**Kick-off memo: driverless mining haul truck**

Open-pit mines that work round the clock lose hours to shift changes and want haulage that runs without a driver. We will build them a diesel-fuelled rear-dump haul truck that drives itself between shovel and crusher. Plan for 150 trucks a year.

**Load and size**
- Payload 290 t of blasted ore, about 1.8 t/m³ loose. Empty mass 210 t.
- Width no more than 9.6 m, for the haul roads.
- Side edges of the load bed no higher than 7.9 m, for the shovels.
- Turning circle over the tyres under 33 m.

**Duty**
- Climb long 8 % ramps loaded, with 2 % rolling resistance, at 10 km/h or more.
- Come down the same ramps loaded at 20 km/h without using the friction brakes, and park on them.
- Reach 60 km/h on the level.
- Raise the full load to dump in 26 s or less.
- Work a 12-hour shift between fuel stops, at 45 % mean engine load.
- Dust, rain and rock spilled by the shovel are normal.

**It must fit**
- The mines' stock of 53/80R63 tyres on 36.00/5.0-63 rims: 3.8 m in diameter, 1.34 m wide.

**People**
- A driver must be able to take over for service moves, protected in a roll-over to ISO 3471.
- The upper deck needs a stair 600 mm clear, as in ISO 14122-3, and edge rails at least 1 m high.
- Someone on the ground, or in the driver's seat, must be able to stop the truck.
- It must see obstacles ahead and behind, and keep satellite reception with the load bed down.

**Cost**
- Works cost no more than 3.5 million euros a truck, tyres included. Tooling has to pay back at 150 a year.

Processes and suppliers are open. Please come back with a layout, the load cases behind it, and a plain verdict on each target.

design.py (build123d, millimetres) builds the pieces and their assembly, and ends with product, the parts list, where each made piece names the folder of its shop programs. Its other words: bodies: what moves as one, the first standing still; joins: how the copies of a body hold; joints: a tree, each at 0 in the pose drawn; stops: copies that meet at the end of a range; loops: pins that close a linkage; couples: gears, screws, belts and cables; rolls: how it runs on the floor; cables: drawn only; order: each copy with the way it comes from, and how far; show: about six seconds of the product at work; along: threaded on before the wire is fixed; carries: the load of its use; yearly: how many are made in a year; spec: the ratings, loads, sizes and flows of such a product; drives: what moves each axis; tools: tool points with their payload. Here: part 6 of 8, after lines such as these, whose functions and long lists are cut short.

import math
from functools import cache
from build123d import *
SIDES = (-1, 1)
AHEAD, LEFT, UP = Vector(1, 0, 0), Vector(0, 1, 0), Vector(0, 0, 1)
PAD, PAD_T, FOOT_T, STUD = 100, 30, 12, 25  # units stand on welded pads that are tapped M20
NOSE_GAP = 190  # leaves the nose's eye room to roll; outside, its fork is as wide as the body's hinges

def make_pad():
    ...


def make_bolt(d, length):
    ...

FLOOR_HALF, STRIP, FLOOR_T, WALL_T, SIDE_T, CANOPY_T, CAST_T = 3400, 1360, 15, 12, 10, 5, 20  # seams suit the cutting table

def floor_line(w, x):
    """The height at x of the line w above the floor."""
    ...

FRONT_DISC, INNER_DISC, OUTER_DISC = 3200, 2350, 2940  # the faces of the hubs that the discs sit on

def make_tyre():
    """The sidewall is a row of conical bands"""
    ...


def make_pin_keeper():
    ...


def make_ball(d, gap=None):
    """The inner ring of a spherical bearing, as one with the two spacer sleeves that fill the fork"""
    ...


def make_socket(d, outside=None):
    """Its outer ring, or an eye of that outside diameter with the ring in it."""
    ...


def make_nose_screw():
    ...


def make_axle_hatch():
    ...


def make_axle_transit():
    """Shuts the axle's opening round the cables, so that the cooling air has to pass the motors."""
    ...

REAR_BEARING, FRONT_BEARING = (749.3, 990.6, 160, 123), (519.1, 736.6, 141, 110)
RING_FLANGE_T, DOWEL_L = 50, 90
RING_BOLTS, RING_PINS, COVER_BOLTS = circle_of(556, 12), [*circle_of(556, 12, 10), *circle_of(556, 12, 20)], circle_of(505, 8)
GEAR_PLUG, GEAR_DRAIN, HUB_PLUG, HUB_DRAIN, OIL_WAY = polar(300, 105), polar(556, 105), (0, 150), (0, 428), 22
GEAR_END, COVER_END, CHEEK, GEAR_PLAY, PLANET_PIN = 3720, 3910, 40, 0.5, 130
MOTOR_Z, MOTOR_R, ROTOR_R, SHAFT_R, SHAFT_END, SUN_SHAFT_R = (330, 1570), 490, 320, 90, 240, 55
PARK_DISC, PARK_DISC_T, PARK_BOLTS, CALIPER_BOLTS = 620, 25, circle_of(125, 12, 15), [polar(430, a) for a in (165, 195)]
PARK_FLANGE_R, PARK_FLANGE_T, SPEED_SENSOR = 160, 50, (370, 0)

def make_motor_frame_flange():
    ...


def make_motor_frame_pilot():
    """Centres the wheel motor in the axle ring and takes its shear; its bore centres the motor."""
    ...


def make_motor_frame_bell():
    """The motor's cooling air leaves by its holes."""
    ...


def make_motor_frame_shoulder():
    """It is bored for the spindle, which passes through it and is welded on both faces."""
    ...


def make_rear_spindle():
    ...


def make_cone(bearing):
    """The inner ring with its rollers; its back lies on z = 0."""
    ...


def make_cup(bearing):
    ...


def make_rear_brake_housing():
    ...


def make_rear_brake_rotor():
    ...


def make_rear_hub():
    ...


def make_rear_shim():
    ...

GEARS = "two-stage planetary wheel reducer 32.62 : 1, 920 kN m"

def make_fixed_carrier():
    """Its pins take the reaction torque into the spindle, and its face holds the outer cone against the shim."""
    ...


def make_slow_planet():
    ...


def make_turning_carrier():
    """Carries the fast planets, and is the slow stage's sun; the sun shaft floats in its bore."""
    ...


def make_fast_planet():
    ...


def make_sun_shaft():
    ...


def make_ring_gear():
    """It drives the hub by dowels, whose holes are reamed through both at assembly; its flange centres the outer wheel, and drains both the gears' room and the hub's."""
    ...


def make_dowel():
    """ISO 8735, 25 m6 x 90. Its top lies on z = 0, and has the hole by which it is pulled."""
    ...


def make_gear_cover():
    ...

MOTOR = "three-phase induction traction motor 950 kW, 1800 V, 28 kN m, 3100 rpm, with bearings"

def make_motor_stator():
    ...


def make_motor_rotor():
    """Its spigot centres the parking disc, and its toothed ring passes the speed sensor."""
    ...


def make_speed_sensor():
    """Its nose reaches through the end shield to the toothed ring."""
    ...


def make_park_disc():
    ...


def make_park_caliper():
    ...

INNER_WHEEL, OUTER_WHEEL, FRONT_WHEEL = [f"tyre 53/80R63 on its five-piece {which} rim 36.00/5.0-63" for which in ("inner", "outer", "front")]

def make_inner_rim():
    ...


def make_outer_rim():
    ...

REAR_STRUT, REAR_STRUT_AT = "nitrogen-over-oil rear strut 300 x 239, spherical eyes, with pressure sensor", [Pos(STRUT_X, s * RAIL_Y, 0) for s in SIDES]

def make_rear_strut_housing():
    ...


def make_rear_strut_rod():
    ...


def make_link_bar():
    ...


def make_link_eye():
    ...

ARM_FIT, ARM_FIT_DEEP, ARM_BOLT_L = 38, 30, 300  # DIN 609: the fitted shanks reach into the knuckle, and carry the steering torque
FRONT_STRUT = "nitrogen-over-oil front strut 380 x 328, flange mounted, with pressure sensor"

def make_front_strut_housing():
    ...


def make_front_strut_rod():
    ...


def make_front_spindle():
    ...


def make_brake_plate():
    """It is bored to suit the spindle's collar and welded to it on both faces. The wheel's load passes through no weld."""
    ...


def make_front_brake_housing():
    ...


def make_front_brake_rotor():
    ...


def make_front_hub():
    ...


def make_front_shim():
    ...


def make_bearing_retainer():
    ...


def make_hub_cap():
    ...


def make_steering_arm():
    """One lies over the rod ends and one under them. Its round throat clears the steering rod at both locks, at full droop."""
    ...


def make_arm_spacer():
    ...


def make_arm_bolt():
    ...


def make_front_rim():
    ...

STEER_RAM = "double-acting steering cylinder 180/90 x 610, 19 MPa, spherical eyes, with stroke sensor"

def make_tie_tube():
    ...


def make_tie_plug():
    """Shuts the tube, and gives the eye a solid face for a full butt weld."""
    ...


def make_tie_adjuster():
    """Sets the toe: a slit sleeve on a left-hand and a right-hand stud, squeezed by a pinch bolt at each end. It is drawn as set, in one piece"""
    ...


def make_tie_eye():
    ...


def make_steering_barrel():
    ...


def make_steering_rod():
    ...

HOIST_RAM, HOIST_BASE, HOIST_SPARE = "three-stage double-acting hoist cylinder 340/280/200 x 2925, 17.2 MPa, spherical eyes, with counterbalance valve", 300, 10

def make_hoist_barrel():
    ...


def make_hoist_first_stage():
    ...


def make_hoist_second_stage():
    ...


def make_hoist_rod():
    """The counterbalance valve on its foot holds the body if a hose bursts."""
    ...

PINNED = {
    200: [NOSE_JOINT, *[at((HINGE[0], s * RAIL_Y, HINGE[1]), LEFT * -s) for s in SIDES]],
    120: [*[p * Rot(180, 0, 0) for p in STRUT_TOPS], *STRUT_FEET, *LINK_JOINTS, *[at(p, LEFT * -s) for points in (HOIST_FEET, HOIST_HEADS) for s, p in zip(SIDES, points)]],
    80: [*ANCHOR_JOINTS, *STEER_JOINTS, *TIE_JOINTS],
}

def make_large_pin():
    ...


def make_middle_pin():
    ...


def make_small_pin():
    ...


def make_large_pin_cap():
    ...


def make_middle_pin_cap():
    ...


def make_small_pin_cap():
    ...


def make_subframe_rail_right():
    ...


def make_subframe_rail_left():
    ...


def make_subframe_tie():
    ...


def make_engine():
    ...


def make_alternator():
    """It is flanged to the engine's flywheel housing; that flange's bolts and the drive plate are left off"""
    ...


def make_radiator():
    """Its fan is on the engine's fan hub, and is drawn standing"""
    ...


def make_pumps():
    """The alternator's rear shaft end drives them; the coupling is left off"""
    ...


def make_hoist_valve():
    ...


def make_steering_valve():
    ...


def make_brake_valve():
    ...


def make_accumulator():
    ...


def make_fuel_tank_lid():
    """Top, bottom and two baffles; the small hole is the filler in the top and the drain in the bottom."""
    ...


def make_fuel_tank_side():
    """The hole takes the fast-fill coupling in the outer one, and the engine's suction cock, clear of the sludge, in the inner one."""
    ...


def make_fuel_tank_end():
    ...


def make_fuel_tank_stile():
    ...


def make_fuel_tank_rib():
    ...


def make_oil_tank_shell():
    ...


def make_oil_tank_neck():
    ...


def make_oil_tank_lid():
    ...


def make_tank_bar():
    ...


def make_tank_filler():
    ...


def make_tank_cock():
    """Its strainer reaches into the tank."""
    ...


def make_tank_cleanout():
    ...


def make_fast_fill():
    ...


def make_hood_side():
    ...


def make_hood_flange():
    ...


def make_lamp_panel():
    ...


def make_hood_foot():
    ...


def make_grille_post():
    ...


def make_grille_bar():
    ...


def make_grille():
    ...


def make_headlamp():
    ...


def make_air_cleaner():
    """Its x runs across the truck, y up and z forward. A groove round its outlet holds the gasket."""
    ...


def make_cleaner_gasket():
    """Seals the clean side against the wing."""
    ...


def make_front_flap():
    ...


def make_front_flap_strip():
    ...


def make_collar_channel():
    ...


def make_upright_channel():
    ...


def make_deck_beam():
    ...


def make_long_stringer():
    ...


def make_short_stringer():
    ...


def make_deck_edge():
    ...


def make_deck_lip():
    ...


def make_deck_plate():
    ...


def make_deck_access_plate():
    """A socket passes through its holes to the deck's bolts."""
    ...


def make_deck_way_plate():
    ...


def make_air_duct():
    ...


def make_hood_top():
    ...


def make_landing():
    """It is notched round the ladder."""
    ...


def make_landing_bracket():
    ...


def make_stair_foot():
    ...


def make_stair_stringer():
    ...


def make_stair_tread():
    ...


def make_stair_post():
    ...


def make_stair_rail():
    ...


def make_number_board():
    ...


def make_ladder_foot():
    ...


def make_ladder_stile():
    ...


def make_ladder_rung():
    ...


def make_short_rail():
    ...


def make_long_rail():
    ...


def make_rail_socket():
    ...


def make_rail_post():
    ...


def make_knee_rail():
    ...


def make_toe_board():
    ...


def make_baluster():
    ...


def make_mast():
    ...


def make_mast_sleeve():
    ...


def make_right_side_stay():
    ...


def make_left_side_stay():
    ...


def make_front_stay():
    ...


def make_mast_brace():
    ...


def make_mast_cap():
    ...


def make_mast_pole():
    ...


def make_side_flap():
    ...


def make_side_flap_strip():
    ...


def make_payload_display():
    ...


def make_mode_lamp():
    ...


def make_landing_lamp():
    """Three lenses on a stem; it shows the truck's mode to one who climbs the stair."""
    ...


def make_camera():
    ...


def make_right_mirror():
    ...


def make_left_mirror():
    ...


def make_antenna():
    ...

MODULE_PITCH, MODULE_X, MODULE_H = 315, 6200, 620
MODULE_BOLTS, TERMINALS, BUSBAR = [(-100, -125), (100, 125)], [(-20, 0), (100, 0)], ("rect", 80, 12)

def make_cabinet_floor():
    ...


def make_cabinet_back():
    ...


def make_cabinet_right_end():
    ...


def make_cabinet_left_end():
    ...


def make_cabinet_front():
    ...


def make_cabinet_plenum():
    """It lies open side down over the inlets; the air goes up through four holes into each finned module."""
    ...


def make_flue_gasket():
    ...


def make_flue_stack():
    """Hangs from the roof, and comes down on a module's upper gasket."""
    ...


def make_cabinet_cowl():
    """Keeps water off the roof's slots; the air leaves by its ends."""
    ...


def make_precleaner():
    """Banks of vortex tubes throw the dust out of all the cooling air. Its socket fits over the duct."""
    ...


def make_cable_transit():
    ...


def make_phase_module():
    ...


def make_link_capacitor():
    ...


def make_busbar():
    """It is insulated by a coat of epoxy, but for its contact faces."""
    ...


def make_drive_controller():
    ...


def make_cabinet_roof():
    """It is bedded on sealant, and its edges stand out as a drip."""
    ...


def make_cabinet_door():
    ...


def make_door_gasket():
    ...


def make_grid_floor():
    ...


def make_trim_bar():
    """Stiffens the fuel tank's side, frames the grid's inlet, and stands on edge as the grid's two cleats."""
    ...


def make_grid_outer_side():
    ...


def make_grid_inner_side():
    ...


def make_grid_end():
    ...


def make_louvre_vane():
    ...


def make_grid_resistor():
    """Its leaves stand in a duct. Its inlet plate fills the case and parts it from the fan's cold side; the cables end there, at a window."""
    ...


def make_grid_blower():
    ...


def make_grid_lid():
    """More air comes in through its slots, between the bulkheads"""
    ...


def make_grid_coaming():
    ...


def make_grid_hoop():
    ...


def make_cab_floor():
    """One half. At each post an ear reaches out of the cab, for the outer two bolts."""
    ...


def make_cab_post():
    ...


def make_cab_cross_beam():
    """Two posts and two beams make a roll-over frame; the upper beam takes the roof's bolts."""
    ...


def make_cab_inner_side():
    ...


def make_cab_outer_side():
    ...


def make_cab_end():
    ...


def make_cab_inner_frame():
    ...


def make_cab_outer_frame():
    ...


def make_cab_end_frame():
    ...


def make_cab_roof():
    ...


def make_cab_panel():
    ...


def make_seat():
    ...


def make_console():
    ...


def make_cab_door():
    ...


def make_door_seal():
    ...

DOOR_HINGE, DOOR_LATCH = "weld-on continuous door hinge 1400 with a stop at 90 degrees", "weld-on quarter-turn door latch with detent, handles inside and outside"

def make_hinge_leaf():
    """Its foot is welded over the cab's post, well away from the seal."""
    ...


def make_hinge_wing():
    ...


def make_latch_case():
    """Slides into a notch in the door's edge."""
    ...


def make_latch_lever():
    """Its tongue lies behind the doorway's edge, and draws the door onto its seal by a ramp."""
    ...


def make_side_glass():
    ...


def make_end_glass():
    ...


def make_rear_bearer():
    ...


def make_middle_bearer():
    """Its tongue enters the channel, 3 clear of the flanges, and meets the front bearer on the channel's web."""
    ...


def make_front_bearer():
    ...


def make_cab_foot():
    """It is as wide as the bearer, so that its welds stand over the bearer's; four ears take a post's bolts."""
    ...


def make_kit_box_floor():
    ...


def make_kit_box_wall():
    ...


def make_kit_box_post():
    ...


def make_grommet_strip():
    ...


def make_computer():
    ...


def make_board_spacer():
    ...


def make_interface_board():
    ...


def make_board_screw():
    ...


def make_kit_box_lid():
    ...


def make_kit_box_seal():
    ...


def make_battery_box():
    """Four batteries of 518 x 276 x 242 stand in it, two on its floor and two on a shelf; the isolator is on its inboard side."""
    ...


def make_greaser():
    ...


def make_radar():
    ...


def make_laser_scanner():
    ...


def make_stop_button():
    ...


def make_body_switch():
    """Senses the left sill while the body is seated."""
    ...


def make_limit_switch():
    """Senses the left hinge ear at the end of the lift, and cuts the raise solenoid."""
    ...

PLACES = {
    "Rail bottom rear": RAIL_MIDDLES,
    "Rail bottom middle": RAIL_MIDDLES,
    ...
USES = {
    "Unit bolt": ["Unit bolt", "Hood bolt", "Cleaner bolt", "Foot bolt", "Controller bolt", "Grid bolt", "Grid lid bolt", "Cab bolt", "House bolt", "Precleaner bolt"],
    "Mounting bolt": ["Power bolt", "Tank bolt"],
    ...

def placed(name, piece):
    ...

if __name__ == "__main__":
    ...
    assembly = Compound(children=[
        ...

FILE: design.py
        *placed("Nose screw", make_nose_screw()),  # Nose screw
        *placed("Axle hatch", make_axle_hatch()),  # Axle hatch
        *placed("Axle transit", make_axle_transit()),  # Axle transit
        *placed("Hatch bolt", make_bolt(16, 35)),  # Hatch bolt
        *placed("Motor frame flange", make_motor_frame_flange()),  # Motor frame flange
        *placed("Motor frame pilot", make_motor_frame_pilot()),  # Motor frame pilot
        *placed("Motor frame bell", make_motor_frame_bell()),  # Motor frame bell
        *placed("Motor frame shoulder", make_motor_frame_shoulder()),  # Motor frame shoulder
        *placed("Rear spindle", make_rear_spindle()),  # Rear spindle
        *placed("Rear brake housing", make_rear_brake_housing()),  # Rear brake housing
        *placed("Rear brake rotor", make_rear_brake_rotor()),  # Rear brake rotor
        *placed("Rear brake bolt", make_bolt(36, 300)),  # Rear brake bolt
        *placed("Rear cone", make_cone(REAR_BEARING)),  # Rear cone
        *placed("Rear cup", make_cup(REAR_BEARING)),  # Rear cup
        *placed("Rear hub", make_rear_hub()),  # Rear hub
        *placed("Rear shim", make_rear_shim()),  # Rear shim
        *placed("Fixed carrier", make_fixed_carrier()),  # Fixed carrier
        *placed("Slow planet", make_slow_planet()),  # Slow planet
        *placed("Turning carrier", make_turning_carrier()),  # Turning carrier
        *placed("Fast planet", make_fast_planet()),  # Fast planet
        *placed("Sun shaft", make_sun_shaft()),  # Sun shaft
        *placed("Ring gear", make_ring_gear()),  # Ring gear
        *placed("Carrier bolt", make_bolt(30, 450)),  # Carrier bolt
        *placed("Ring dowel", make_dowel()),  # Ring dowel
        *placed("Gear cover", make_gear_cover()),  # Gear cover
        *placed("Cover bolt", make_bolt(20, 60)),  # Cover bolt
        *placed("Gear plug", make_bolt(20, 20)),  # Gear plug
        *placed("Motor stator", make_motor_stator()),  # Motor stator
        *placed("Motor rotor", make_motor_rotor()),  # Motor rotor
        *placed("Motor bolt", make_bolt(24, 80)),  # Motor bolt
        *placed("Speed sensor", make_speed_sensor()),  # Speed sensor
        *placed("Park disc", make_park_disc()),  # Park disc
        *placed("Park disc bolt", make_bolt(24, 70)),  # Park disc bolt
        *placed("Park caliper", make_park_caliper()),  # Park caliper
        *placed("Caliper bolt", make_bolt(30, 70)),  # Caliper bolt
        *placed("Motor frame bolt", make_bolt(36, 150)),  # Motor frame bolt
        *placed("Inner rim", make_inner_rim()),  # Inner rim
        *placed("Inner tyre", make_tyre()),  # Inner tyre
        *placed("Inner wheel bolt", make_bolt(30, 90)),  # Inner wheel bolt
        *placed("Outer rim", make_outer_rim()),  # Outer rim
        *placed("Outer tyre", make_tyre()),  # Outer tyre
        *placed("Outer wheel bolt", make_bolt(30, 90)),  # Outer wheel bolt
        *placed("Rear strut housing", make_rear_strut_housing()),  # Rear strut housing
        *placed("Rear strut rod", make_rear_strut_rod()),  # Rear strut rod
        *placed("Link bar", make_link_bar()),  # Link bar
        *placed("Link eye", make_link_eye()),  # Link eye
        *placed("Link socket", make_socket(120)),  # Link socket
        *placed("Link ball", make_ball(120)),  # Link ball
        *placed("Nose ball", make_ball(200, NOSE_GAP)),  # Nose ball
        *placed("Strut ball", make_ball(120)),  # Strut ball
        *placed("Front strut housing", make_front_strut_housing()),  # Front strut housing
        *placed("Front strut rod", make_front_strut_rod()),  # Front strut rod
        *placed("Strut bolt", make_bolt(36, 130)),  # Strut bolt
        *placed("Front spindle", make_front_spindle()),  # Front spindle
        *placed("Brake plate", make_brake_plate()),  # Brake plate
        *placed("Front brake housing", make_front_brake_housing()),  # Front brake housing
        *placed("Front brake rotor", make_front_brake_rotor()),  # Front brake rotor
        *placed("Front brake bolt", make_bolt(36, 340)),  # Front brake bolt
        *placed("Front cone", make_cone(FRONT_BEARING)),  # Front cone
        *placed("Front cup", make_cup(FRONT_BEARING)),  # Front cup
        *placed("Front hub", make_front_hub()),  # Front hub
        *placed("Front shim", make_front_shim()),  # Front shim
        *placed("Bearing retainer", make_bearing_retainer()),  # Bearing retainer
        *placed("Retainer bolt", make_bolt(24, 70)),  # Retainer bolt
        *placed("Hub cap", make_hub_cap()),  # Hub cap
        *placed("Hub cap bolt", make_bolt(20, 60)),  # Hub cap bolt
        *placed("Hub plug", make_bolt(20, 20)),  # Hub plug
        *placed("Rod bolt", make_bolt(30, 100)),  # Rod bolt
        *placed("Steering arm", make_steering_arm()),  # Steering arm
        *placed("Arm spacer", make_arm_spacer()),  # Arm spacer
        *placed("Arm bolt", make_arm_bolt()),  # Arm bolt
        *placed("Front rim", make_front_rim()),  # Front rim
        *placed("Front tyre", make_tyre()),  # Front tyre
        *placed("Front wheel bolt", make_bolt(30, 90)),  # Front wheel bolt
        *placed("Tie tube", make_tie_tube()),  # Tie tube
        *placed("Tie plug", make_tie_plug()),  # Tie plug
        *placed("Tie adjuster", make_tie_adjuster()),  # Tie adjuster
        *placed("Tie eye", make_tie_eye()),  # Tie eye
        *placed("Tie socket", make_socket(80)),  # Tie socket
        *placed("Tie ball", make_ball(80)),  # Tie ball
        *placed("Steering barrel", make_steering_barrel()),  # Steering barrel
        *placed("Steering rod", make_steering_rod()),  # Steering rod
        *placed("Steering ball", make_ball(80)),  # Steering ball
        *placed("Hoist barrel", make_hoist_barrel()),  # Hoist barrel
        *placed("Hoist first stage", make_hoist_first_stage()),  # Hoist first stage
        *placed("Hoist second stage", make_hoist_second_stage()),  # Hoist second stage
        *placed("Hoist rod", make_hoist_rod()),  # Hoist rod
        *placed("Large pin", make_large_pin()),  # Large pin
        *placed("Large pin cap", make_large_pin_cap()),  # Large pin cap
        *placed("Large pin bolt", make_bolt(20, 50)),  # Large pin bolt
        *placed("Middle pin", make_middle_pin()),  # Middle pin
        *placed("Middle pin cap", make_middle_pin_cap()),  # Middle pin cap
        *placed("Middle pin bolt", make_bolt(20, 50)),  # Middle pin bolt
        *placed("Small pin", make_small_pin()),  # Small pin
        *placed("Small pin cap", make_small_pin_cap()),  # Small pin cap
        *placed("Small pin bolt", make_bolt(20, 50)),  # Small pin bolt
        *placed("Pin keeper", make_pin_keeper()),  # Pin keeper
        *placed("Subframe rail right", make_subframe_rail_right()),  # Subframe rail right
        *placed("Subframe rail left", make_subframe_rail_left()),  # Subframe rail left
        *placed("Subframe tie", make_subframe_tie()),  # Subframe tie
        *placed("Engine", make_engine()),  # Engine
        *placed("Alternator", make_alternator()),  # Alternator
        *placed("Radiator", make_radiator()),  # Radiator
        *placed("Mounting bolt", make_bolt(24, 65)),  # Mounting bolt
        *placed("Subframe bolt", make_bolt(20, 45)),  # Subframe bolt
        *placed("Pumps", make_pumps()),  # Pumps
        *placed("Pump bolt", make_bolt(20, 60)),  # Pump bolt
        *placed("Hoist valve", make_hoist_valve()),  # Hoist valve
        *placed("Steering valve", make_steering_valve()),  # Steering valve
        *placed("Brake valve", make_brake_valve()),  # Brake valve
        *placed("Accumulator", make_accumulator()),  # Accumulator
        *placed("Fuel tank lid", make_fuel_tank_lid()),  # Fuel tank lid
        *placed("Fuel tank side", make_fuel_tank_side()),  # Fuel tank side
        *placed("Fuel tank end", make_fuel_tank_end()),  # Fuel tank end
        *placed("Fuel tank stile", make_fuel_tank_stile()),  # Fuel tank stile
        *placed("Fuel tank rib", make_fuel_tank_rib()),  # Fuel tank rib
        *placed("Oil tank shell", make_oil_tank_shell()),  # Oil tank shell
        *placed("Oil tank neck", make_oil_tank_neck()),  # Oil tank neck
        *placed("Oil tank lid", make_oil_tank_lid()),  # Oil tank lid
        *placed("Tank bar", make_tank_bar()),  # Tank bar
        *placed("Tank filler", make_tank_filler()),  # Tank filler
        *placed("Tank cock", make_tank_cock()),  # Tank cock
        *placed("Tank cleanout", make_tank_cleanout()),  # Tank cleanout
        *placed("Fast fill", make_fast_fill()),  # Fast fill
        *placed("Hood side", make_hood_side()),  # Hood side
        *placed("Hood flange", make_hood_flange()),  # Hood flange
        *placed("Lamp panel", make_lamp_panel()),  # Lamp panel
        *placed("Hood foot", make_hood_foot()),  # Hood foot
        *placed("Grille post", make_grille_post()),  # Grille post
        *placed("Grille bar", make_grille_bar()),  # Grille bar
        *placed("Grille", make_grille()),  # Grille
        *placed("Lamp pad", make_pad()),  # Lamp pad
        *placed("Headlamp", make_headlamp()),  # Headlamp
        *placed("Air cleaner", make_air_cleaner()),  # Air cleaner
        *placed("Cleaner gasket", make_cleaner_gasket()),  # Cleaner gasket
        *placed("Front flap", make_front_flap()),  # Front flap
        *placed("Front flap strip", make_front_flap_strip()),  # Front flap strip
        *placed("Collar channel", make_collar_channel()),  # Collar channel
        *placed("Upright channel", make_upright_channel()),  # Upright channel
        *placed("Deck beam", make_deck_beam()),  # Deck beam
        *placed("Long stringer", make_long_stringer()),  # Long stringer
        *placed("Short stringer", make_short_stringer()),  # Short stringer
        *placed("Rear bearer", make_rear_bearer()),  # Rear bearer
        *placed("Middle bearer", make_middle_bearer()),  # Middle bearer
        *placed("Front bearer", make_front_bearer()),  # Front bearer
        *placed("Deck edge", make_deck_edge()),  # Deck edge
        *placed("Deck lip", make_deck_lip()),  # Deck lip
        *placed("Deck plate", make_deck_plate()),  # Deck plate
        *placed("Deck access plate", make_deck_access_plate()),  # Deck access plate
        *placed("Deck way plate", make_deck_way_plate()),  # Deck way plate
        *placed("Air duct", make_air_duct()),  # Air duct
        *placed("Precleaner", make_precleaner()),  # Precleaner
        *placed("Hood top", make_hood_top()),  # Hood top
        *placed("Landing", make_landing()),  # Landing
        *placed("Landing bracket", make_landing_bracket()),  # Landing bracket
        *placed("Stair foot", make_stair_foot()),  # Stair foot
        *placed("Stair stringer", make_stair_stringer()),  # Stair stringer
        *placed("Stair tread", make_stair_tread()),  # Stair tread
        *placed("Stair post", make_stair_post()),  # Stair post
        *placed("Stair rail", make_stair_rail()),  # Stair rail
        *placed("Baluster", make_baluster()),  # Baluster
        *placed("Number board", make_number_board()),  # Number board
        *placed("Ladder foot", make_ladder_foot()),  # Ladder foot
        *placed("Ladder stile", make_ladder_stile()),  # Ladder stile
        *placed("Ladder rung", make_ladder_rung()),  # Ladder rung
        *placed("Short rail", make_short_rail()),  # Short rail
        *placed("Long rail", make_long_rail()),  # Long rail
        *placed("Rail socket", make_rail_socket()),  # Rail socket
        *placed("Rail post", make_rail_post()),  # Rail post
        *placed("Knee rail", make_knee_rail()),  # Knee rail
        *placed("Toe board", make_toe_board()),  # Toe board
        *placed("Mast", make_mast()),  # Mast
        *placed("Mast sleeve", make_mast_sleeve()),  # Mast sleeve
        *placed("Right side stay", make_right_side_stay()),  # Right side stay
        *placed("Left side stay", make_left_side_stay()),  # Left side stay
        *placed("Front stay", make_front_stay()),  # Front stay
        *placed("Mast brace", make_mast_brace()),  # Mast brace
        *placed("Mast cap", make_mast_cap()),  # Mast cap
        *placed("Mast pole", make_mast_pole()),  # Mast pole
        *placed("Deck pad", make_pad()),  # Deck pad
        *placed("Cab foot", make_cab_foot()),  # Cab foot
        *placed("Deck bolt", make_bolt(20, 30)),  # Deck bolt
        *placed("Side flap", make_side_flap()),  # Side flap
        *placed("Side flap strip", make_side_flap_strip()),  # Side flap strip
        *placed("Payload display", make_payload_display()),  # Payload display
        *placed("Mode lamp", make_mode_lamp()),  # Mode lamp
        *placed("Landing lamp", make_landing_lamp()),  # Landing lamp
        *placed("Camera", make_camera()),  # Camera
        *placed("Right mirror", make_right_mirror()),  # Right mirror
        *placed("Left mirror", make_left_mirror()),  # Left mirror
        *placed("Antenna", make_antenna()),  # Antenna
        *placed("Cabinet floor", make_cabinet_floor()),  # Cabinet floor
        *placed("Cabinet back", make_cabinet_back()),  # Cabinet back
        *placed("Cabinet right end", make_cabinet_right_end()),  # Cabinet right end
        *placed("Cabinet left end", make_cabinet_left_end()),  # Cabinet left end
        *placed("Cabinet front", make_cabinet_front()),  # Cabinet front
        *placed("Cabinet plenum", make_cabinet_plenum()),  # Cabinet plenum
        *placed("Flue gasket", make_flue_gasket()),  # Flue gasket
        *placed("Cable transit", make_cable_transit()),  # Cable transit
        *placed("Phase module", make_phase_module()),  # Phase module
        *placed("Rectifier", make_phase_module()),  # Rectifier
        *placed("Link capacitor", make_link_capacitor()),  # Link capacitor
        *placed("Chopper", make_phase_module()),  # Chopper
        *placed("Module bolt", make_bolt(12, 25)),  # Module bolt
        *placed("Busbar", make_busbar()),  # Busbar
        *placed("Busbar bolt", make_bolt(12, 25)),  # Busbar bolt
        *placed("Cabinet pad", make_pad()),  # Cabinet pad
        *placed("Drive controller", make_drive_controller()),  # Drive controller
        *placed("Cabinet roof", make_cabinet_roof()),  # Cabinet roof
        *placed("Flue stack", make_flue_stack()),  # Flue stack
        *placed("Cabinet cowl", make_cabinet_cowl()),  # Cabinet cowl
        *placed("Roof bolt", make_bolt(20, 30)),  # Roof bolt
        *placed("Cabinet door", make_cabinet_door()),  # Cabinet door
        *placed("Door gasket", make_door_gasket()),  # Door gasket
        *placed("Door bolt", make_bolt(8, 16)),  # Door bolt
        *placed("Grid floor", make_grid_floor()),  # Grid floor
        *placed("Grid outer side", make_grid_outer_side()),  # Grid outer side
        *placed("Trim bar", make_trim_bar()),  # Trim bar
        *placed("Grid inner side", make_grid_inner_side()),  # Grid inner side
        *placed("Grid end", make_grid_end()),  # Grid end
        *placed("Louvre vane", make_louvre_vane()),  # Louvre vane
        *placed("Grid pad", make_pad()),  # Grid pad
        *placed("Grid resistor", make_grid_resistor()),  # Grid resistor
        *placed("Grid blower", make_grid_blower()),  # Grid blower
        *placed("Grid lid", make_grid_lid()),  # Grid lid
        *placed("Grid coaming", make_grid_coaming()),  # Grid coaming
        *placed("Grid hoop", make_grid_hoop()),  # Grid hoop
        *placed("Cab floor", make_cab_floor()),  # Cab floor
        *placed("Cab post", make_cab_post()),  # Cab post
        *placed("Cab cross beam", make_cab_cross_beam()),  # Cab cross beam
        *placed("Cab pad", make_pad()),  # Cab pad
        *placed("Cab inner side", make_cab_inner_side()),  # Cab inner side
        *placed("Cab outer side", make_cab_outer_side()),  # Cab outer side
        *placed("Cab end", make_cab_end()),  # Cab end
        *placed("Cab inner frame", make_cab_inner_frame()),  # Cab inner frame
        *placed("Cab outer frame", make_cab_outer_frame()),  # Cab outer frame
        *placed("Cab end frame", make_cab_end_frame()),  # Cab end frame
        *placed("Cab roof", make_cab_roof()),  # Cab roof
        *placed("Cab panel", make_cab_panel()),  # Cab panel
        *placed("Seat", make_seat()),  # Seat
        *placed("Console", make_console()),  # Console
        *placed("Cab door", make_cab_door()),  # Cab door
        *placed("Door seal", make_door_seal()),  # Door seal
        *placed("Hinge leaf", make_hinge_leaf()),  # Hinge leaf
        *placed("Hinge wing", make_hinge_wing()),  # Hinge wing
        *placed("Latch case", make_latch_case()),  # Latch case
        *placed("Latch lever", make_latch_lever()),  # Latch lever
        *placed("Side glass", make_side_glass()),  # Side glass
        *placed("End glass", make_end_glass()),  # End glass
        *placed("Kit box floor", make_kit_box_floor()),  # Kit box floor
        *placed("Kit box wall", make_kit_box_wall()),  # Kit box wall
        *placed("Kit box post", make_kit_box_post()),  # Kit box post
        *placed("Grommet strip", make_grommet_strip()),  # Grommet strip
        *placed("Computer", make_computer()),  # Computer
        *placed("Kit bolt", make_bolt(8, 16)),  # Kit bolt
        *placed("Board spacer", make_board_spacer()),  # Board spacer
        *placed("Interface board", make_interface_board()),  # Interface board
        *placed("Board screw", make_board_screw()),  # Board screw
        *placed("Kit box lid", make_kit_box_lid()),  # Kit box lid
        *placed("Kit box seal", make_kit_box_seal()),  # Kit box seal
        *placed("Battery box", make_battery_box()),  # Battery box
        *placed("Greaser", make_greaser()),  # Greaser
        *placed("Radar", make_radar()),  # Radar
        *placed("Laser scanner", make_laser_scanner()),  # Laser scanner
        *placed("Stop button", make_stop_button()),  # Stop button
        *placed("Body switch", make_body_switch()),  # Body switch
        *placed("Limit switch", make_limit_switch()),  # Limit switch
        *placed("Unit bolt", make_bolt(20, 35)),  # Unit bolt
    ])


# ================================================================ Product
S355, WEAR, CAST, PIN_STEEL, BRONZE, COPPER, RUBBER = "structural steel S355", "wear steel 450 HB", "cast steel", "alloy steel 42CrMo4", "phosphor bronze", "copper", "rubber NR"
YELLOW, PALE, LIGHT, GREY, DARK, BLACK, WHITE, RED = "#d9a826 paint", "#dfbd72 paint", "#a39c94 paint", "#66696b paint", "#2d2d30 paint", "black plastic", "white plastic", "red paint"
STEEL, FOIL, TYRE_RUBBER, GREY_RUBBER, BLACK_RUBBER = "ground steel", "#56575a plastic", "#55585c rubber", "#73726c rubber", "black rubber"
PITCH = {12: 1.75, 20: 2.5, 24: 3, 30: 3.5, 36: 4}
STUDDED = [{"male": True, "d": 20, "pitch": PITCH[20], "from": [0, 0, 0], "to": [0, 0, -STUD]}]
PAYLOAD, LOAD_AT = 290000, (1470, 0, floor_line(FLOOR_T, 1470))  # kg, and the place under its middle
NAMED = {-1: "right", 1: "left"}


def made(folder, finish=YELLOW, material=S355):
    return {"folder": folder, "material": material, "finish": finish}


def bought(name, kg, finish, material="steel", threads=()):
    return {"bought": name, "grams": round(1000 * kg), "finish": finish, "material": material, **({"threads": threads} if threads else {})}


def tapped(points, z, d, depth):
    return [{"male": False, "d": d, "pitch": PITCH[d], "from": [x, y, z], "to": [x, y, z + depth]} for x, y in points]


def bolt(d, length):
    if d <= 24:
        return {"bought": f"ISO4017 M{d}x{length}"}
    thread = {"male": True, "d": d, "pitch": PITCH[d], "from": [0, 0, 0], "to": [0, 0, -length]}
    return bought(f"hexagon bolt M{d}x{length}, grade 10.9", 7.8e-6 * make_bolt(d, length).volume, "zinc steel", threads=[thread])


def copies(piece, *numbers):
    return [f"{piece}-{n}" for n in numbers or range(1, len(PLACES[piece]) + 1)]


def every(*pieces):
    return [copy for piece in pieces for copy in copies(piece)]


LISTED = {copy: f"{piece}-{n}" for piece, uses in USES.items() for n, copy in enumerate(every(*uses), 1)}


def listed(*names):
    """The names that copies have in the parts list."""
    return [LISTED.get(name, name) for name in names]


def on_side(s, *pieces):
    """The right or the left half of each piece's copies."""
    return [copy for piece in pieces for k, copy in enumerate(copies(piece)) if (k < len(PLACES[piece]) / 2) == (s < 0)]


def keepers(size, *numbers):
    before = {"Large": 0, "Middle": len(PINNED[200]), "Small": len(PINNED[200]) + len(PINNED[120])}[size]
    return copies("Pin keeper", *[before + n for n in numbers])


def pinned(size, *numbers):
    return [copy for part in ("pin", "pin cap", "pin bolt") for copy in copies(f"{size} {part}", *numbers)] + keepers(size, *numbers)


def xyz(point):
    return list(point.position if isinstance(point, Location) else Vector(point))


PIECES = {
    "Rail bottom rear": made("rail_bottom_rear"),
    "Rail bottom middle": made("rail_bottom_middle"),
    "Rail bottom front": made("rail_bottom_front"),
    "Rail side tail": made("rail_side_tail"),
    "Rail side hump": made("rail_side_hump"),
    "Rail side slope": made("rail_side_slope"),
    "Rail side collar": made("rail_side_collar"),
    "Rail side front": made("rail_side_front"),
    "Rail top rear": made("rail_top_rear"),
    "Rail top middle": made("rail_top_middle"),
    "Rail top front": made("rail_top_front"),
    "Rail end": made("rail_end"),
    "Rail diaphragm": made("rail_diaphragm"),
    "Tail tube": made("tail_tube"),
    "Lower beam": made("lower_beam"),
    "Bumper": made("bumper"),
    "Bumper end": made("bumper_end"),
    "Drop plate": made("drop_plate"),
    "Nose lug": made("nose_lug"),
    "Nose gusset": made("nose_gusset"),
    "Torque tube": made("torque_tube"),
    "Torque tube cap": made("torque_tube_cap"),
    "Hoist foot lug": made("hoist_foot_lug"),
    "Hinge lug": made("hinge_lug"),
    "Strut top lug": made("strut_top_lug"),
    "Link frame lug": made("link_frame_lug"),
    "Collar face": made("collar_face"),
    "Collar inner wrap": made("collar_inner_wrap"),
    "Collar outer wrap": made("collar_outer_wrap"),
    "Strut pad": made("strut_pad"),
    "Collar beam": made("collar_beam"),
    "Upright post": made("upright_post"),
    "Front beam": made("front_beam"),
    "Cab girder": made("cab_girder"),
    "Girder stub": made("girder_stub"),
    "Girder span": made("girder_span"),
    "Girder plate": made("girder_plate"),
    "Upright inner plate": made("upright_inner_plate"),
    "Upright wing": made("upright_wing"),
    "Intake stub": made("intake_stub"),
    "Intake pipe": made("intake_pipe"),
    "Exhaust hanger": made("exhaust_hanger"),
    "Exhaust pipe": made("exhaust_pipe", DARK),
    "Exhaust lagging": bought("exhaust lagging 250 x 3200: 45 of glass felt in a foil jacket, with band clamps", 28, FOIL, "felt"),
    "Anchor stub": made("anchor_stub"),
    "Anchor plate": made("anchor_plate"),
    "Pump plate": made("pump_plate"),
    "Tank arm": made("tank_arm"),
    "Tank plate": made("tank_plate"),
    "Sensor cheek": made("sensor_cheek"),
    "Sensor floor": made("sensor_floor"),
    "Sensor mask": made("sensor_mask"),
    "Sensor visor": made("sensor_visor"),
    "Sensor foot": made("sensor_foot"),
    "Contact hanger": made("contact_hanger"),
    "Contact bar": made("contact_bar"),
    "Step stile": made("step_stile"),
    "Step tread": made("step_tread"),
    "Grab hoop": made("grab_hoop", GREY),
    "Grab rail": made("grab_rail", GREY),
    "Radar shelf": made("radar_shelf"),
    "Frame pad": made("pad"),
    "Sill": made("sill"),
    "Sill cap": made("sill_cap"),
    "Sill diaphragm": made("sill_diaphragm"),
    "Middle rib": made("middle_rib"),
    "Floor rib": made("floor_rib"),
    "Floor plate": made("floor_plate", YELLOW, WEAR),
    "Tail rib": made("tail_rib"),
    "Tail plate": made("tail_plate", YELLOW, WEAR),
    "Tail edge plate": made("tail_edge_plate", YELLOW, WEAR),
    "Front curve": made("front_curve", YELLOW, WEAR),
    "Side curve": made("side_curve", YELLOW, WEAR),
    "Body corner": made("body_corner", YELLOW, CAST),
    "Tail horn right": made("tail_horn_right", YELLOW, CAST),
    "Tail horn left": made("tail_horn_left", YELLOW, CAST),
    "Strap": made("strap"),
    "Horn strap": made("horn_strap"),
    "Wall middle plate": made("wall_middle_plate", YELLOW, WEAR),
    "Wall inner plate": made("wall_inner_plate", YELLOW, WEAR),
    "Wall outer plate": made("wall_outer_plate", YELLOW, WEAR),
    "Corner cap": made("corner_cap", YELLOW, WEAR),
    "Corner plate": made("corner_plate", YELLOW, WEAR),
    "Lower side rear": made("lower_side_rear", YELLOW, WEAR),
    "Lower side front": made("lower_side_front", YELLOW, WEAR),
    "Crease bar": made("crease_bar"),
    "Upper side tail": made("upper_side_tail", YELLOW, WEAR),
    "Upper side middle": made("upper_side_middle", YELLOW, WEAR),
    "Upper side front": made("upper_side_front", YELLOW, WEAR),
    "Wing root": made("wing_root", YELLOW, WEAR),
    "Wing tip": made("wing_tip", YELLOW, WEAR),
    "Top rail": made("top_rail"),
    "End rail": made("end_rail"),
    "Lifting eye": made("lifting_eye"),
    "Rail bracket": made("rail_bracket"),
    "Knee rib": made("knee_rib"),
    "Wall rib": made("wall_rib"),
    "Inner haunch": made("inner_haunch"),
    "Outer haunch": made("outer_haunch"),
    "Canopy rib": made("canopy_rib"),
    "Canopy plate": made("canopy_plate"),
    "Canopy ear": made("canopy_ear"),
    "Fascia middle": made("fascia_middle"),
    "Fascia end": made("fascia_end"),
    "Number panel": made("number_panel", DARK),
    "Hinge ear": made("hinge_ear"),
    "Hoist head lug": made("hoist_head_lug"),
    "Rest cheek": made("rest_cheek"),
    "Rest plate": made("rest_plate"),
    "Flap post": made("flap_post"),
    "Flap bar": made("flap_bar", DARK),
    "Fender": made("fender", DARK),
    "Prop lug": made("prop_lug"),
    "Body pad": made("body_pad", BLACK_RUBBER, RUBBER),
    "Hinge bush": made("hinge_bush", "bronze", BRONZE),
    "Rear flap": made("rear_flap", GREY_RUBBER, RUBBER),
    "Rear flap strip": made("rear_flap_strip", DARK),
    "Flap bolt": bolt(10, 30),
    "Axle bottom shell": made("axle_bottom_shell"),
    "Axle rear shell": made("axle_rear_shell"),
    "Axle top shell": made("axle_top_shell"),
    "Axle ring": made("axle_ring"),
    "Nose deck": made("nose_deck"),
    "Nose cheek": made("nose_cheek"),
    "Nose end": made("nose_end"),
    "Nose eye": made("nose_eye"),
    "Eye gusset": made("eye_gusset"),
    "Strut foot lug": made("strut_foot_lug"),
    "Link axle lug": made("link_axle_lug"),
    "Sling lug": made("sling_lug"),
    "Nose socket": bought("spherical plain bearing GEH 200, 200 x 320 x 165", 23, STEEL),
    "Nose ring": made("nose_ring"),
    "Nose screw": {"bought": "ISO10642 M12x35"},
    "Axle hatch": made("axle_hatch"),
    "Axle transit": bought("EPDM transit with compression wedge, for two 355 ducts, six power cables and four lines", 6, BLACK_RUBBER, "rubber"),
    "Hatch bolt": bolt(16, 35),
    "Motor frame flange": made("motor_frame_flange"),
    "Motor frame pilot": made("motor_frame_pilot"),
    "Motor frame bell": made("motor_frame_bell"),
    "Motor frame shoulder": made("motor_frame_shoulder"),
    "Rear spindle": made("rear_spindle"),
    "Rear brake housing": bought("wet multi-disc brake 1400, 17.2 MPa, 10 m2, with face seal", 1400, YELLOW),
    "Rear brake rotor": bought("wet multi-disc brake 1400, 17.2 MPa, 10 m2, with face seal", 415, STEEL),
    "Rear brake bolt": bolt(36, 300),
    "Rear cone": bought("taper roller bearing LM283649/10, 749.3 x 990.6 x 160", 205, STEEL),
    "Rear cup": bought("taper roller bearing LM283649/10, 749.3 x 990.6 x 160", 78, STEEL),
    "Rear hub": made("rear_hub", YELLOW, CAST),
    "Rear shim": made("rear_shim", STEEL),
    "Fixed carrier": bought(GEARS, 800, "yellow paint"),
    "Slow planet": bought(GEARS, 180, STEEL),
    "Turning carrier": bought(GEARS, 255, STEEL),
    "Fast planet": bought(GEARS, 125, STEEL),
    "Sun shaft": bought(GEARS, 175, STEEL),

    "Ring gear": bought(GEARS, 1150, YELLOW, threads=tapped(COVER_BOLTS, GEAR_END, 20, -45) + tapped([GEAR_DRAIN], OUTER_DISC + RING_FLANGE_T, 20, -25)),
    "Carrier bolt": bolt(30, 450),
    "Ring dowel": bought("hardened dowel pin with pulling thread, ISO 8735, 25 m6 x 90", 0.31, STEEL),
    "Gear cover": made("gear_cover", YELLOW, CAST),
    "Cover bolt": bolt(20, 60),
    "Gear plug": bolt(20, 20),
    "Motor stator": bought(MOTOR, 2900, GREY, threads=[*tapped(CALIPER_BOLTS, MOTOR_Z[0], 30, 50), *tapped([SPEED_SENSOR], MOTOR_Z[0], 20, 30)]),
    "Motor rotor": bought(MOTOR, 1500, "copper", threads=tapped(PARK_BOLTS, SHAFT_END, 24, PARK_FLANGE_T)),
    "Motor bolt": bolt(24, 80),
    "Speed sensor": bought("motor speed sensor M20, two channels, 24 V", 0.3, BLACK, threads=STUDDED),
    "Park disc": made("park_disc", STEEL),
    "Park disc bolt": bolt(24, 70),
    "Park caliper": bought("spring-applied, oil-released disc brake caliper, 25 kN m", 65, RED),
    "Caliper bolt": bolt(30, 70),
    "Motor frame bolt": bolt(36, 150),
    "Inner rim": bought(INNER_WHEEL, 1900, YELLOW),
    "Inner tyre": bought(INNER_WHEEL, 4300, TYRE_RUBBER, "rubber"),
    "Inner wheel bolt": bolt(30, 90),
    "Outer rim": bought(OUTER_WHEEL, 1950, YELLOW),
    "Outer tyre": bought(OUTER_WHEEL, 4300, TYRE_RUBBER, "rubber"),
    "Outer wheel bolt": bolt(30, 90),
    "Rear strut housing": bought(REAR_STRUT, 300, YELLOW),
    "Rear strut rod": bought(REAR_STRUT, 250, "chrome"),
    "Link bar": made("link_bar"),
    "Link eye": made("link_eye"),
    "Link socket": bought("spherical plain bearing GEH 120, 120 x 210 x 115", 5.5, STEEL),
    "Link ball": bought("spherical plain bearing GEH 120, 120 x 210 x 115", 9.5, STEEL),
    "Nose ball": bought("spherical plain bearing GEH 200, 200 x 320 x 165", 23, STEEL),
    "Strut ball": bought(REAR_STRUT, 9.5, STEEL),
    "Front strut housing": bought(FRONT_STRUT, 1950, YELLOW),
    "Front strut rod": bought(FRONT_STRUT, 1330, "chrome"),
    "Strut bolt": bolt(36, 130),
    "Front spindle": made("front_spindle", material=CAST),
    "Brake plate": made("brake_plate"),
    "Front brake housing": bought("wet multi-disc brake 1240, 17.2 MPa, 10 m2, with face seal", 1250, YELLOW),
    "Front brake rotor": bought("wet multi-disc brake 1240, 17.2 MPa, 10 m2, with face seal", 390, STEEL),
    "Front brake bolt": bolt(36, 340),
    "Front cone": bought("taper roller bearing M275349/10, 519.1 x 736.6 x 141", 145, STEEL),
    "Front cup": bought("taper roller bearing M275349/10, 519.1 x 736.6 x 141", 55, STEEL),
    "Front hub": made("front_hub", YELLOW, CAST),
    "Front shim": made("front_shim", STEEL),
    "Bearing retainer": made("bearing_retainer", STEEL),
    "Retainer bolt": bolt(24, 70),
    "Hub cap": made("hub_cap", YELLOW, CAST),
    "Hub cap bolt": bolt(20, 60),
    "Hub plug": bolt(20, 20),
    "Rod bolt": bolt(30, 100),
    "Steering arm": made("steering_arm"),
    "Arm spacer": made("arm_spacer"),
    "Arm bolt": bought("fitted bolt DIN 609 M36 x 300, 10.9", 3.2, STEEL, threads=[{"male": True, "d": 36, "pitch": 4, "from": [0, 0, 65 - ARM_BOLT_L], "to": [0, 0, -ARM_BOLT_L]}]),
    "Front rim": bought(FRONT_WHEEL, 2050, YELLOW),
    "Front tyre": bought(FRONT_WHEEL, 4300, TYRE_RUBBER, "rubber"),
    "Front wheel bolt": bolt(30, 90),
    "Tie tube": made("tie_tube"),
    "Tie plug": made("tie_plug"),
    "Tie adjuster": bought("weld-on tie rod adjuster M100 x 2, left and right hand, 25 each way, with two pinch bolts", 55, YELLOW),
    "Tie eye": made("tie_eye"),
    "Tie socket": bought("spherical plain bearing GEH 80, 80 x 130 x 75", 1.3, STEEL),
    "Tie ball": bought("spherical plain bearing GEH 80, 80 x 130 x 75", 2.4, STEEL),
    "Steering barrel": bought(STEER_RAM, 120, YELLOW),
    "Steering rod": bought(STEER_RAM, 75, "chrome"),
    "Steering ball": bought(STEER_RAM, 2.4, STEEL),
    "Hoist barrel": bought(HOIST_RAM, 520, YELLOW),
    "Hoist first stage": bought(HOIST_RAM, 200, "chrome"),
    "Hoist second stage": bought(HOIST_RAM, 240, "chrome"),
    "Hoist rod": bought(HOIST_RAM, 270, "chrome"),
    "Large pin": made("large_pin", STEEL, PIN_STEEL),
    "Large pin cap": made("large_pin_cap"),
    "Large pin bolt": bolt(20, 50),
    "Middle pin": made("middle_pin", STEEL, PIN_STEEL),
    "Middle pin cap": made("middle_pin_cap"),
    "Middle pin bolt": bolt(20, 50),
    "Small pin": made("small_pin", STEEL, PIN_STEEL),
    "Small pin cap": made("small_pin_cap"),
    "Small pin bolt": bolt(20, 50),
    "Pin keeper": made("pin_keeper"),
    "Subframe rail right": made("subframe_rail_right"),
    "Subframe rail left": made("subframe_rail_left"),
    "Subframe tie": made("subframe_tie"),
    "Engine": bought("V16 turbo diesel engine 60 L, 2014 kW at 1900 rpm, with control unit, energised-to-run fuel valve, lagged exhaust collector, starters and 24 V charging alternator", 9600, YELLOW),
    "Alternator": bought("traction alternator 2000 kVA, 1800 V, 1900 rpm, with field and exciter windings and in-line blower 340 m3/min", 3700, GREY),
    "Radiator": bought("radiator 2500 x 2300 with shroud and 2000 fan", 2400, DARK),
    "Mounting bolt": bolt(24, 65),
    "Subframe bolt": bolt(20, 45),
    "Pumps": bought("tandem gear pump 930 L/min and piston pump 246 L/min in line, with drive shaft and two 7 micron pressure filters", 400, DARK),
    "Pump bolt": bolt(20, 60),
    "Hoist valve": bought("hoist valve 930 L/min with relief at 17.2 MPa: raise, hold, float, lower; 24 V 1 A solenoid pilots", 105, DARK),
    "Steering valve": bought("proportional steering valve 19 MPa with a check valve to its accumulators, and an isolator that bleeds them when it is off; 24 V 1 A solenoids", 70, DARK),
    "Brake valve": bought("dual-circuit brake valve 19 MPa with a check valve to each accumulator, and parking brake valve; 24 V 0.5 A solenoids", 65, DARK),
    "Accumulator": bought("piston accumulator 35 L, 21 MPa", 250, YELLOW),
    "Fuel tank lid": made("fuel_tank_lid", PALE),
    "Fuel tank side": made("fuel_tank_side", PALE),
    "Fuel tank end": made("fuel_tank_end", PALE),
    "Fuel tank stile": made("fuel_tank_stile", PALE),
    "Fuel tank rib": made("fuel_tank_rib", PALE),
    "Oil tank shell": made("oil_tank_shell", PALE),
    "Oil tank neck": made("oil_tank_neck", PALE),
    "Oil tank lid": made("oil_tank_lid", PALE),
    "Tank bar": made("tank_bar", PALE),
    "Tank filler": bought("weld-on filler neck DN 80 with strainer, return port, breather cap and level sender 5 V", 4, STEEL),
    "Tank cock": bought("weld-on shut-off cock DN 80 with tank strainer", 9, STEEL),
    "Tank cleanout": bought("weld-on tank cleanout 300 with bolted cover and gasket", 17, PALE),
    "Fast fill": bought("weld-on fast-fill fuel receiver, 570 L/min, with check valve and cap", 4, STEEL),
    "Hood side": made("hood_side"),
    "Hood flange": made("hood_flange"),
    "Lamp panel": made("lamp_panel", DARK),
    "Hood foot": made("hood_foot"),
    "Grille post": made("grille_post"),
    "Grille bar": made("grille_bar"),
    "Grille": made("grille", DARK),
    "Lamp pad": made("pad", DARK),
    "Headlamp": bought("LED headlamp 24 V 70 W, M20 stud", 2.5, WHITE, threads=STUDDED),
    "Air cleaner": bought("two-element air cleaner with cyclone precleaner, 85 m3/min", 260, YELLOW),
    "Cleaner gasket": bought("self-adhesive closed-cell EPDM foam gasket 290 x 350 x 12", 0.06, BLACK_RUBBER, "foam"),
    "Front flap": made("front_flap", GREY_RUBBER, RUBBER),
    "Front flap strip": made("front_flap_strip", DARK),
    "Collar channel": made("collar_channel"),
    "Upright channel": made("upright_channel"),
    "Deck beam": made("deck_beam"),
    "Long stringer": made("long_stringer"),
    "Short stringer": made("short_stringer"),
    "Rear bearer": made("rear_bearer"),
    "Middle bearer": made("middle_bearer"),
    "Front bearer": made("front_bearer"),
    "Deck edge": made("deck_edge"),
    "Deck lip": made("deck_lip"),
    "Deck plate": made("deck_plate"),
    "Deck access plate": made("deck_access_plate"),
    "Deck way plate": made("deck_way_plate"),
    "Air duct": made("air_duct", GREY),
    "Precleaner": bought("self-cleaning inertial dust and water separator 340 m3/min, with sealed socket for a duct 300 x 600", 70, GREY),
    "Hood top": made("hood_top", GREY),
    "Landing": made("landing", GREY),
    "Landing bracket": made("landing_bracket", GREY),
    "Stair foot": made("stair_foot", GREY),
    "Stair stringer": made("stair_stringer", GREY),
    "Stair tread": made("stair_tread", GREY),
    "Stair post": made("stair_post", GREY),
    "Stair rail": made("stair_rail", GREY),
    "Baluster": made("baluster", GREY),
    "Number board": made("number_board", GREY),
    "Ladder foot": made("ladder_foot", GREY),
    "Ladder stile": made("ladder_stile", GREY),
    "Ladder rung": made("ladder_rung", GREY),
    "Short rail": made("short_rail", GREY),
    "Long rail": made("long_rail", GREY),
    "Rail socket": made("rail_socket", GREY),
    "Rail post": made("rail_post", GREY),
    "Knee rail": made("knee_rail", GREY),
    "Toe board": made("toe_board", GREY),
    "Mast": made("mast", LIGHT),
    "Mast sleeve": made("mast_sleeve", LIGHT),
    "Right side stay": made("right_side_stay", LIGHT),
    "Left side stay": made("left_side_stay", LIGHT),
    "Front stay": made("front_stay", LIGHT),
    "Mast brace": made("mast_brace", LIGHT),
    "Mast cap": made("mast_cap", LIGHT),
    "Mast pole": made("mast_pole", LIGHT),
    "Deck pad": made("pad", GREY),
    "Cab foot": made("cab_foot", GREY),
    "Deck bolt": bolt(20, 30),
    "Side flap": made("side_flap", BLACK_RUBBER, RUBBER),
    "Side flap strip": made("side_flap_strip", DARK),
    "Payload display": bought("payload display 24 V 60 W on its stand", 70, GREY),
    "Mode lamp": bought("three-colour mode lamp bar 24 V 40 W under its sun shield", 18, WHITE),
    "Landing lamp": bought("three-lens LED signal lamp 24 V 15 W, M20 stud", 3, WHITE, threads=STUDDED),
    "Camera": bought("camera in a heated housing 24 V 12 W, on a two-bolt pan and tilt stand", 6, WHITE),
    "Right mirror": bought("heavy-duty mirror on a short post with a two-bolt foot", 14, LIGHT),
    "Left mirror": bought("heavy-duty mirror on a tall post with a two-bolt foot", 16, BLACK),
    "Antenna": bought("satellite antenna with radio whip base, M20 stud", 1.5, WHITE, threads=STUDDED),
    "Cabinet floor": made("cabinet_floor", GREY),
    "Cabinet back": made("cabinet_back", GREY),
    "Cabinet right end": made("cabinet_right_end", GREY),
    "Cabinet left end": made("cabinet_left_end", GREY),
    "Cabinet front": made("cabinet_front", GREY),
    "Cabinet plenum": made("cabinet_plenum", GREY),
    "Flue gasket": bought("self-adhesive closed-cell EPDM foam gasket 208 x 208 x 6", 0.012, BLACK_RUBBER, "foam"),
    "Cable transit": bought("EPDM cable transit 300 x 80, four ways to 45 and one to 32, with plugs for spare ways", 0.45, BLACK_RUBBER, "rubber"),
    "Phase module": bought("sealed inverter phase module 4500 V 3000 A with gate drivers", 190, "aluminium", threads=tapped(TERMINALS, MODULE_H, 12, -30)),
    "Rectifier": bought("three-phase rectifier module 2400 V 1200 A", 170, DARK, threads=tapped(TERMINALS, MODULE_H, 12, -30)),
    "Link capacitor": bought("link filter capacitor 2400 V 12 mF with discharge resistor", 110, STEEL, threads=tapped(TERMINALS, MODULE_H, 12, -30)),
    "Chopper": bought("braking chopper module with grid contactors 2400 V 1700 A", 190, GREY, threads=tapped(TERMINALS, MODULE_H, 12, -30)),
    "Module bolt": bolt(12, 25),
    "Busbar": made("busbar", "orange paint", COPPER),
    "Busbar bolt": bolt(12, 25),
    "Cabinet pad": made("pad", GREY),
    "Drive controller": bought("propulsion controller rack 24 V 150 W with field exciter 80 V 150 A, field contactor, enable input, gate outputs, standstill relay, overcurrent and earth fault trips", 70, DARK),
    "Cabinet roof": made("cabinet_roof", GREY),
    "Flue stack": made("flue_stack", GREY),
    "Cabinet cowl": made("cabinet_cowl", GREY),
    "Roof bolt": bolt(20, 30),
    "Cabinet door": made("cabinet_door", GREY),
    "Door gasket": bought("self-adhesive closed-cell EPDM foam door gasket 680 x 1310 x 6, with a compression stop at each hole", 0.2, BLACK_RUBBER, "foam"),
    "Door bolt": bolt(8, 16),
    "Grid floor": made("grid_floor", PALE),
    "Grid outer side": made("grid_outer_side", PALE),
    "Trim bar": made("trim_bar", PALE),
    "Grid inner side": made("grid_inner_side", PALE),
    "Grid end": made("grid_end", PALE),
    "Louvre vane": made("louvre_vane", PALE),
    "Grid pad": made("pad", PALE),
    "Grid resistor": bought("ducted stainless braking resistor bank 2000 kW, 2400 V, with inlet plate", 750, DARK),
    "Grid blower": bought("double-ended grid blower 2400 V 75 kW", 520, GREY),
    "Grid lid": made("grid_lid", DARK),
    "Grid coaming": made("grid_coaming", DARK),
    "Grid hoop": made("grid_hoop", GREY),
    "Cab floor": made("cab_floor", DARK),
    "Cab post": made("cab_post", DARK),
    "Cab cross beam": made("cab_cross_beam", DARK),
    "Cab pad": made("pad", DARK),
    "Cab inner side": made("cab_inner_side", GREY),
    "Cab outer side": made("cab_outer_side", GREY),
    "Cab end": made("cab_end", GREY),
    "Cab inner frame": made("cab_inner_frame", DARK),
    "Cab outer frame": made("cab_outer_frame", DARK),
    "Cab end frame": made("cab_end_frame", DARK),
    "Cab roof": made("cab_roof", DARK),
    "Cab panel": made("cab_panel", GREY),
    "Seat": bought("air-suspended driver's seat", 45, BLACK),
    "Console": bought("dashboard with steering wheel, pedals and display, 24 V", 60, BLACK),
    "Cab door": made("cab_door", DARK),
    "Door seal": bought("self-adhesive EPDM foam door seal 20 x 10", 0.3, BLACK_RUBBER, "foam"),
    "Hinge leaf": bought(DOOR_HINGE, 15, DARK),
    "Hinge wing": bought(DOOR_HINGE, 7, DARK),
    "Latch case": bought(DOOR_LATCH, 1.1, STEEL),
    "Latch lever": bought(DOOR_LATCH, 0.9, STEEL),
    "Side glass": bought("toughened safety glass 770 x 670 x 8", 10, "clear", "glass"),
    "End glass": bought("laminated safety glass 1550 x 670 x 8", 20, "clear", "glass"),
    "Kit box floor": made("kit_box_floor", GREY),
    "Kit box wall": made("kit_box_wall", GREY),
    "Kit box post": made("kit_box_post", GREY),
    "Grommet strip": bought("EPDM cable grommet strip, 4 ways of 32 with split inserts, for holes of 50", 0.15, BLACK_RUBBER, "rubber"),
    "Computer": bought("autonomy computer with satellite receiver, gyro and radio, 24 V 90 W", 7, "aluminium"),
    "Kit bolt": bolt(8, 16),
    "Board spacer": bought("spacer sleeve 8 x 4.3 x 10", 0.001, "aluminium", "aluminium"),
    "Interface board": made("interface_board", "green", "FR4"),
    "Board screw": {"bought": "ISO4762 M4x20"},
    "Kit box lid": made("kit_box_lid", GREY),
    "Kit box seal": bought("self-adhesive EPDM foam seal 20 x 6", 0.07, BLACK_RUBBER, "foam"),
    "Battery box": bought("two-tier battery box: four 12 V 200 Ah batteries as 24 V, with isolator and fuses", 300, DARK),
    "Greaser": bought("automatic greaser 40 kg, 24 V 120 W", 75, GREY),
    "Radar": bought("millimetre-wave radar 77 GHz, 24 V 10 W, on a two-bolt foot", 5, BLACK),
    "Laser scanner": bought("laser scanner 24 V 30 W, on a two-bolt foot", 7, BLACK),
    "Stop button": bought("emergency stop station 2 NC, 24 V 10 A, M20 stud", 0.6, RED, threads=STUDDED),
    "Body switch": bought("inductive switch 5 to 36 V, push-pull output, range 30, on an adjustable stem, M20 stud", 2, BLACK, threads=STUDDED),
    "Limit switch": bought("inductive switch 24 V 2 A, normally closed, range 20, on an adjustable stem, M20 stud", 1.6, BLACK, threads=STUDDED),
    "Unit bolt": bolt(20, 35),
}

BODIES = {
    "frame": [],
    "body": [*every(
        "Sill", "Sill cap", "Sill diaphragm", "Middle rib", "Floor rib", "Floor plate", "Tail rib", "Tail plate", "Tail edge plate", "Front curve", "Side curve", "Body corner",
        "Tail horn right", "Tail horn left", "Strap", "Horn strap", "Wall middle plate", "Wall inner plate", "Wall outer plate", "Corner cap", "Corner plate",
        "Lower side rear", "Lower side front", "Crease bar", "Upper side tail", "Upper side middle", "Upper side front", "Wing root", "Wing tip", "Top rail", "End rail",
        "Lifting eye", "Rail bracket", "Number panel", "Knee rib", "Wall rib", "Inner haunch", "Outer haunch", "Canopy rib", "Canopy plate", "Canopy ear", "Fascia middle", "Fascia end", "Hinge ear",
        "Hoist head lug", "Rest cheek", "Rest plate", "Flap post", "Flap bar", "Fender", "Prop lug", "Body pad", "Hinge bush", "Rear flap", "Rear flap strip",
        "Rear flap bolt",
    ), *pinned("Middle", 9, 10)],
    "axle": [*every(
        "Axle bottom shell", "Axle rear shell", "Axle top shell", "Axle ring", "Nose deck", "Nose cheek", "Nose end", "Nose eye", "Strut foot lug", "Link axle lug",
        "Nose socket", "Axle hatch", "Axle transit", "Hatch bolt", "Motor frame flange", "Motor frame bell", "Motor frame shoulder", "Rear spindle", "Rear brake housing",
        "Rear brake bolt", "Rear cone", "Rear shim", "Fixed carrier", "Carrier bolt", "Motor stator", "Motor bolt", "Speed sensor", "Park caliper", "Caliper bolt",
        "Motor frame bolt", "Motor frame pilot", "Nose ring", "Nose screw", "Eye gusset", "Sling lug",
    ), "Link ball-1", *copies("Strut ball", 3, 4), *pinned("Middle", 3, 4, 5)],
    "link": every("Link bar", "Link eye", "Link socket"),
    "tie rod": every("Tie tube", "Tie plug", "Tie adjuster", "Tie eye", "Tie socket"),
    "door": [*every("Cab door", "Hinge wing", "Latch case"), "Side glass-1"],
    "latch": every("Latch lever"),
}
for n, s in enumerate(SIDES, 1):
    BODIES |= {
        f"{NAMED[s]} knuckle": [*on_side(s,
            "Front strut rod", "Front spindle", "Brake plate", "Front brake housing", "Front brake bolt", "Front cone",
            "Front shim", "Bearing retainer", "Retainer bolt", "Rod bolt", "Steering arm", "Arm spacer", "Arm bolt", "Tie ball",
        ), f"Steering ball-{n + 2}", *pinned("Small", n + 2, n + 4)],
        f"{NAMED[s]} front wheel": on_side(s,
            "Front brake rotor", "Front cup", "Front hub", "Hub cap", "Hub cap bolt", "Hub plug", "Front rim", "Front tyre", "Front wheel bolt",
        ),
        f"{NAMED[s]} rear wheel": on_side(s,
            "Rear brake rotor", "Rear cup", "Rear hub", "Ring gear", "Ring bolt", "Ring dowel", "Gear cover", "Cover bolt", "Gear plug", "Inner rim", "Inner tyre", "Inner wheel bolt",
            "Outer rim", "Outer tyre", "Outer wheel bolt",
        ),
        f"{NAMED[s]} rotor": on_side(s, "Motor rotor", "Sun shaft", "Park disc", "Park disc bolt"),
        **{f"{NAMED[s]} {stage.lower()} planet {k}": copies(f"{stage} planet", 3 * n - 3 + k) for stage in ("Fast", "Slow") for k in (1, 2, 3)},
        **{f"{NAMED[s]} {body}": copies(piece, n) for body, piece in (
            ("carrier", "Turning carrier"), ("rear strut", "Rear strut housing"), ("rear strut rod", "Rear strut rod"), ("steering barrel", "Steering barrel"), ("steering rod", "Steering rod"),
            ("hoist barrel", "Hoist barrel"), ("first stage", "Hoist first stage"), ("second stage", "Hoist second stage"), ("hoist rod", "Hoist rod"))},
    }


# ---- Axes
def joint(name, kind, on, moves, point, axis, span=None, **more):
    return {"name": name, "type": kind, "on": on, "moves": moves, "at": xyz(point), "axis": xyz(Vector(axis).normalized()), **({"range": span} if span else {}), **more}


def ball_loop(first, second, point):
    return {"between": [first, second], "type": "ball", "at": xyz(point), "axis": xyz(UP)}


def geared(follows, drive, ratio, *between):
    return {"follows": follows, "drive": drive, "ratio": ratio, "between": list(between), "unit": True}
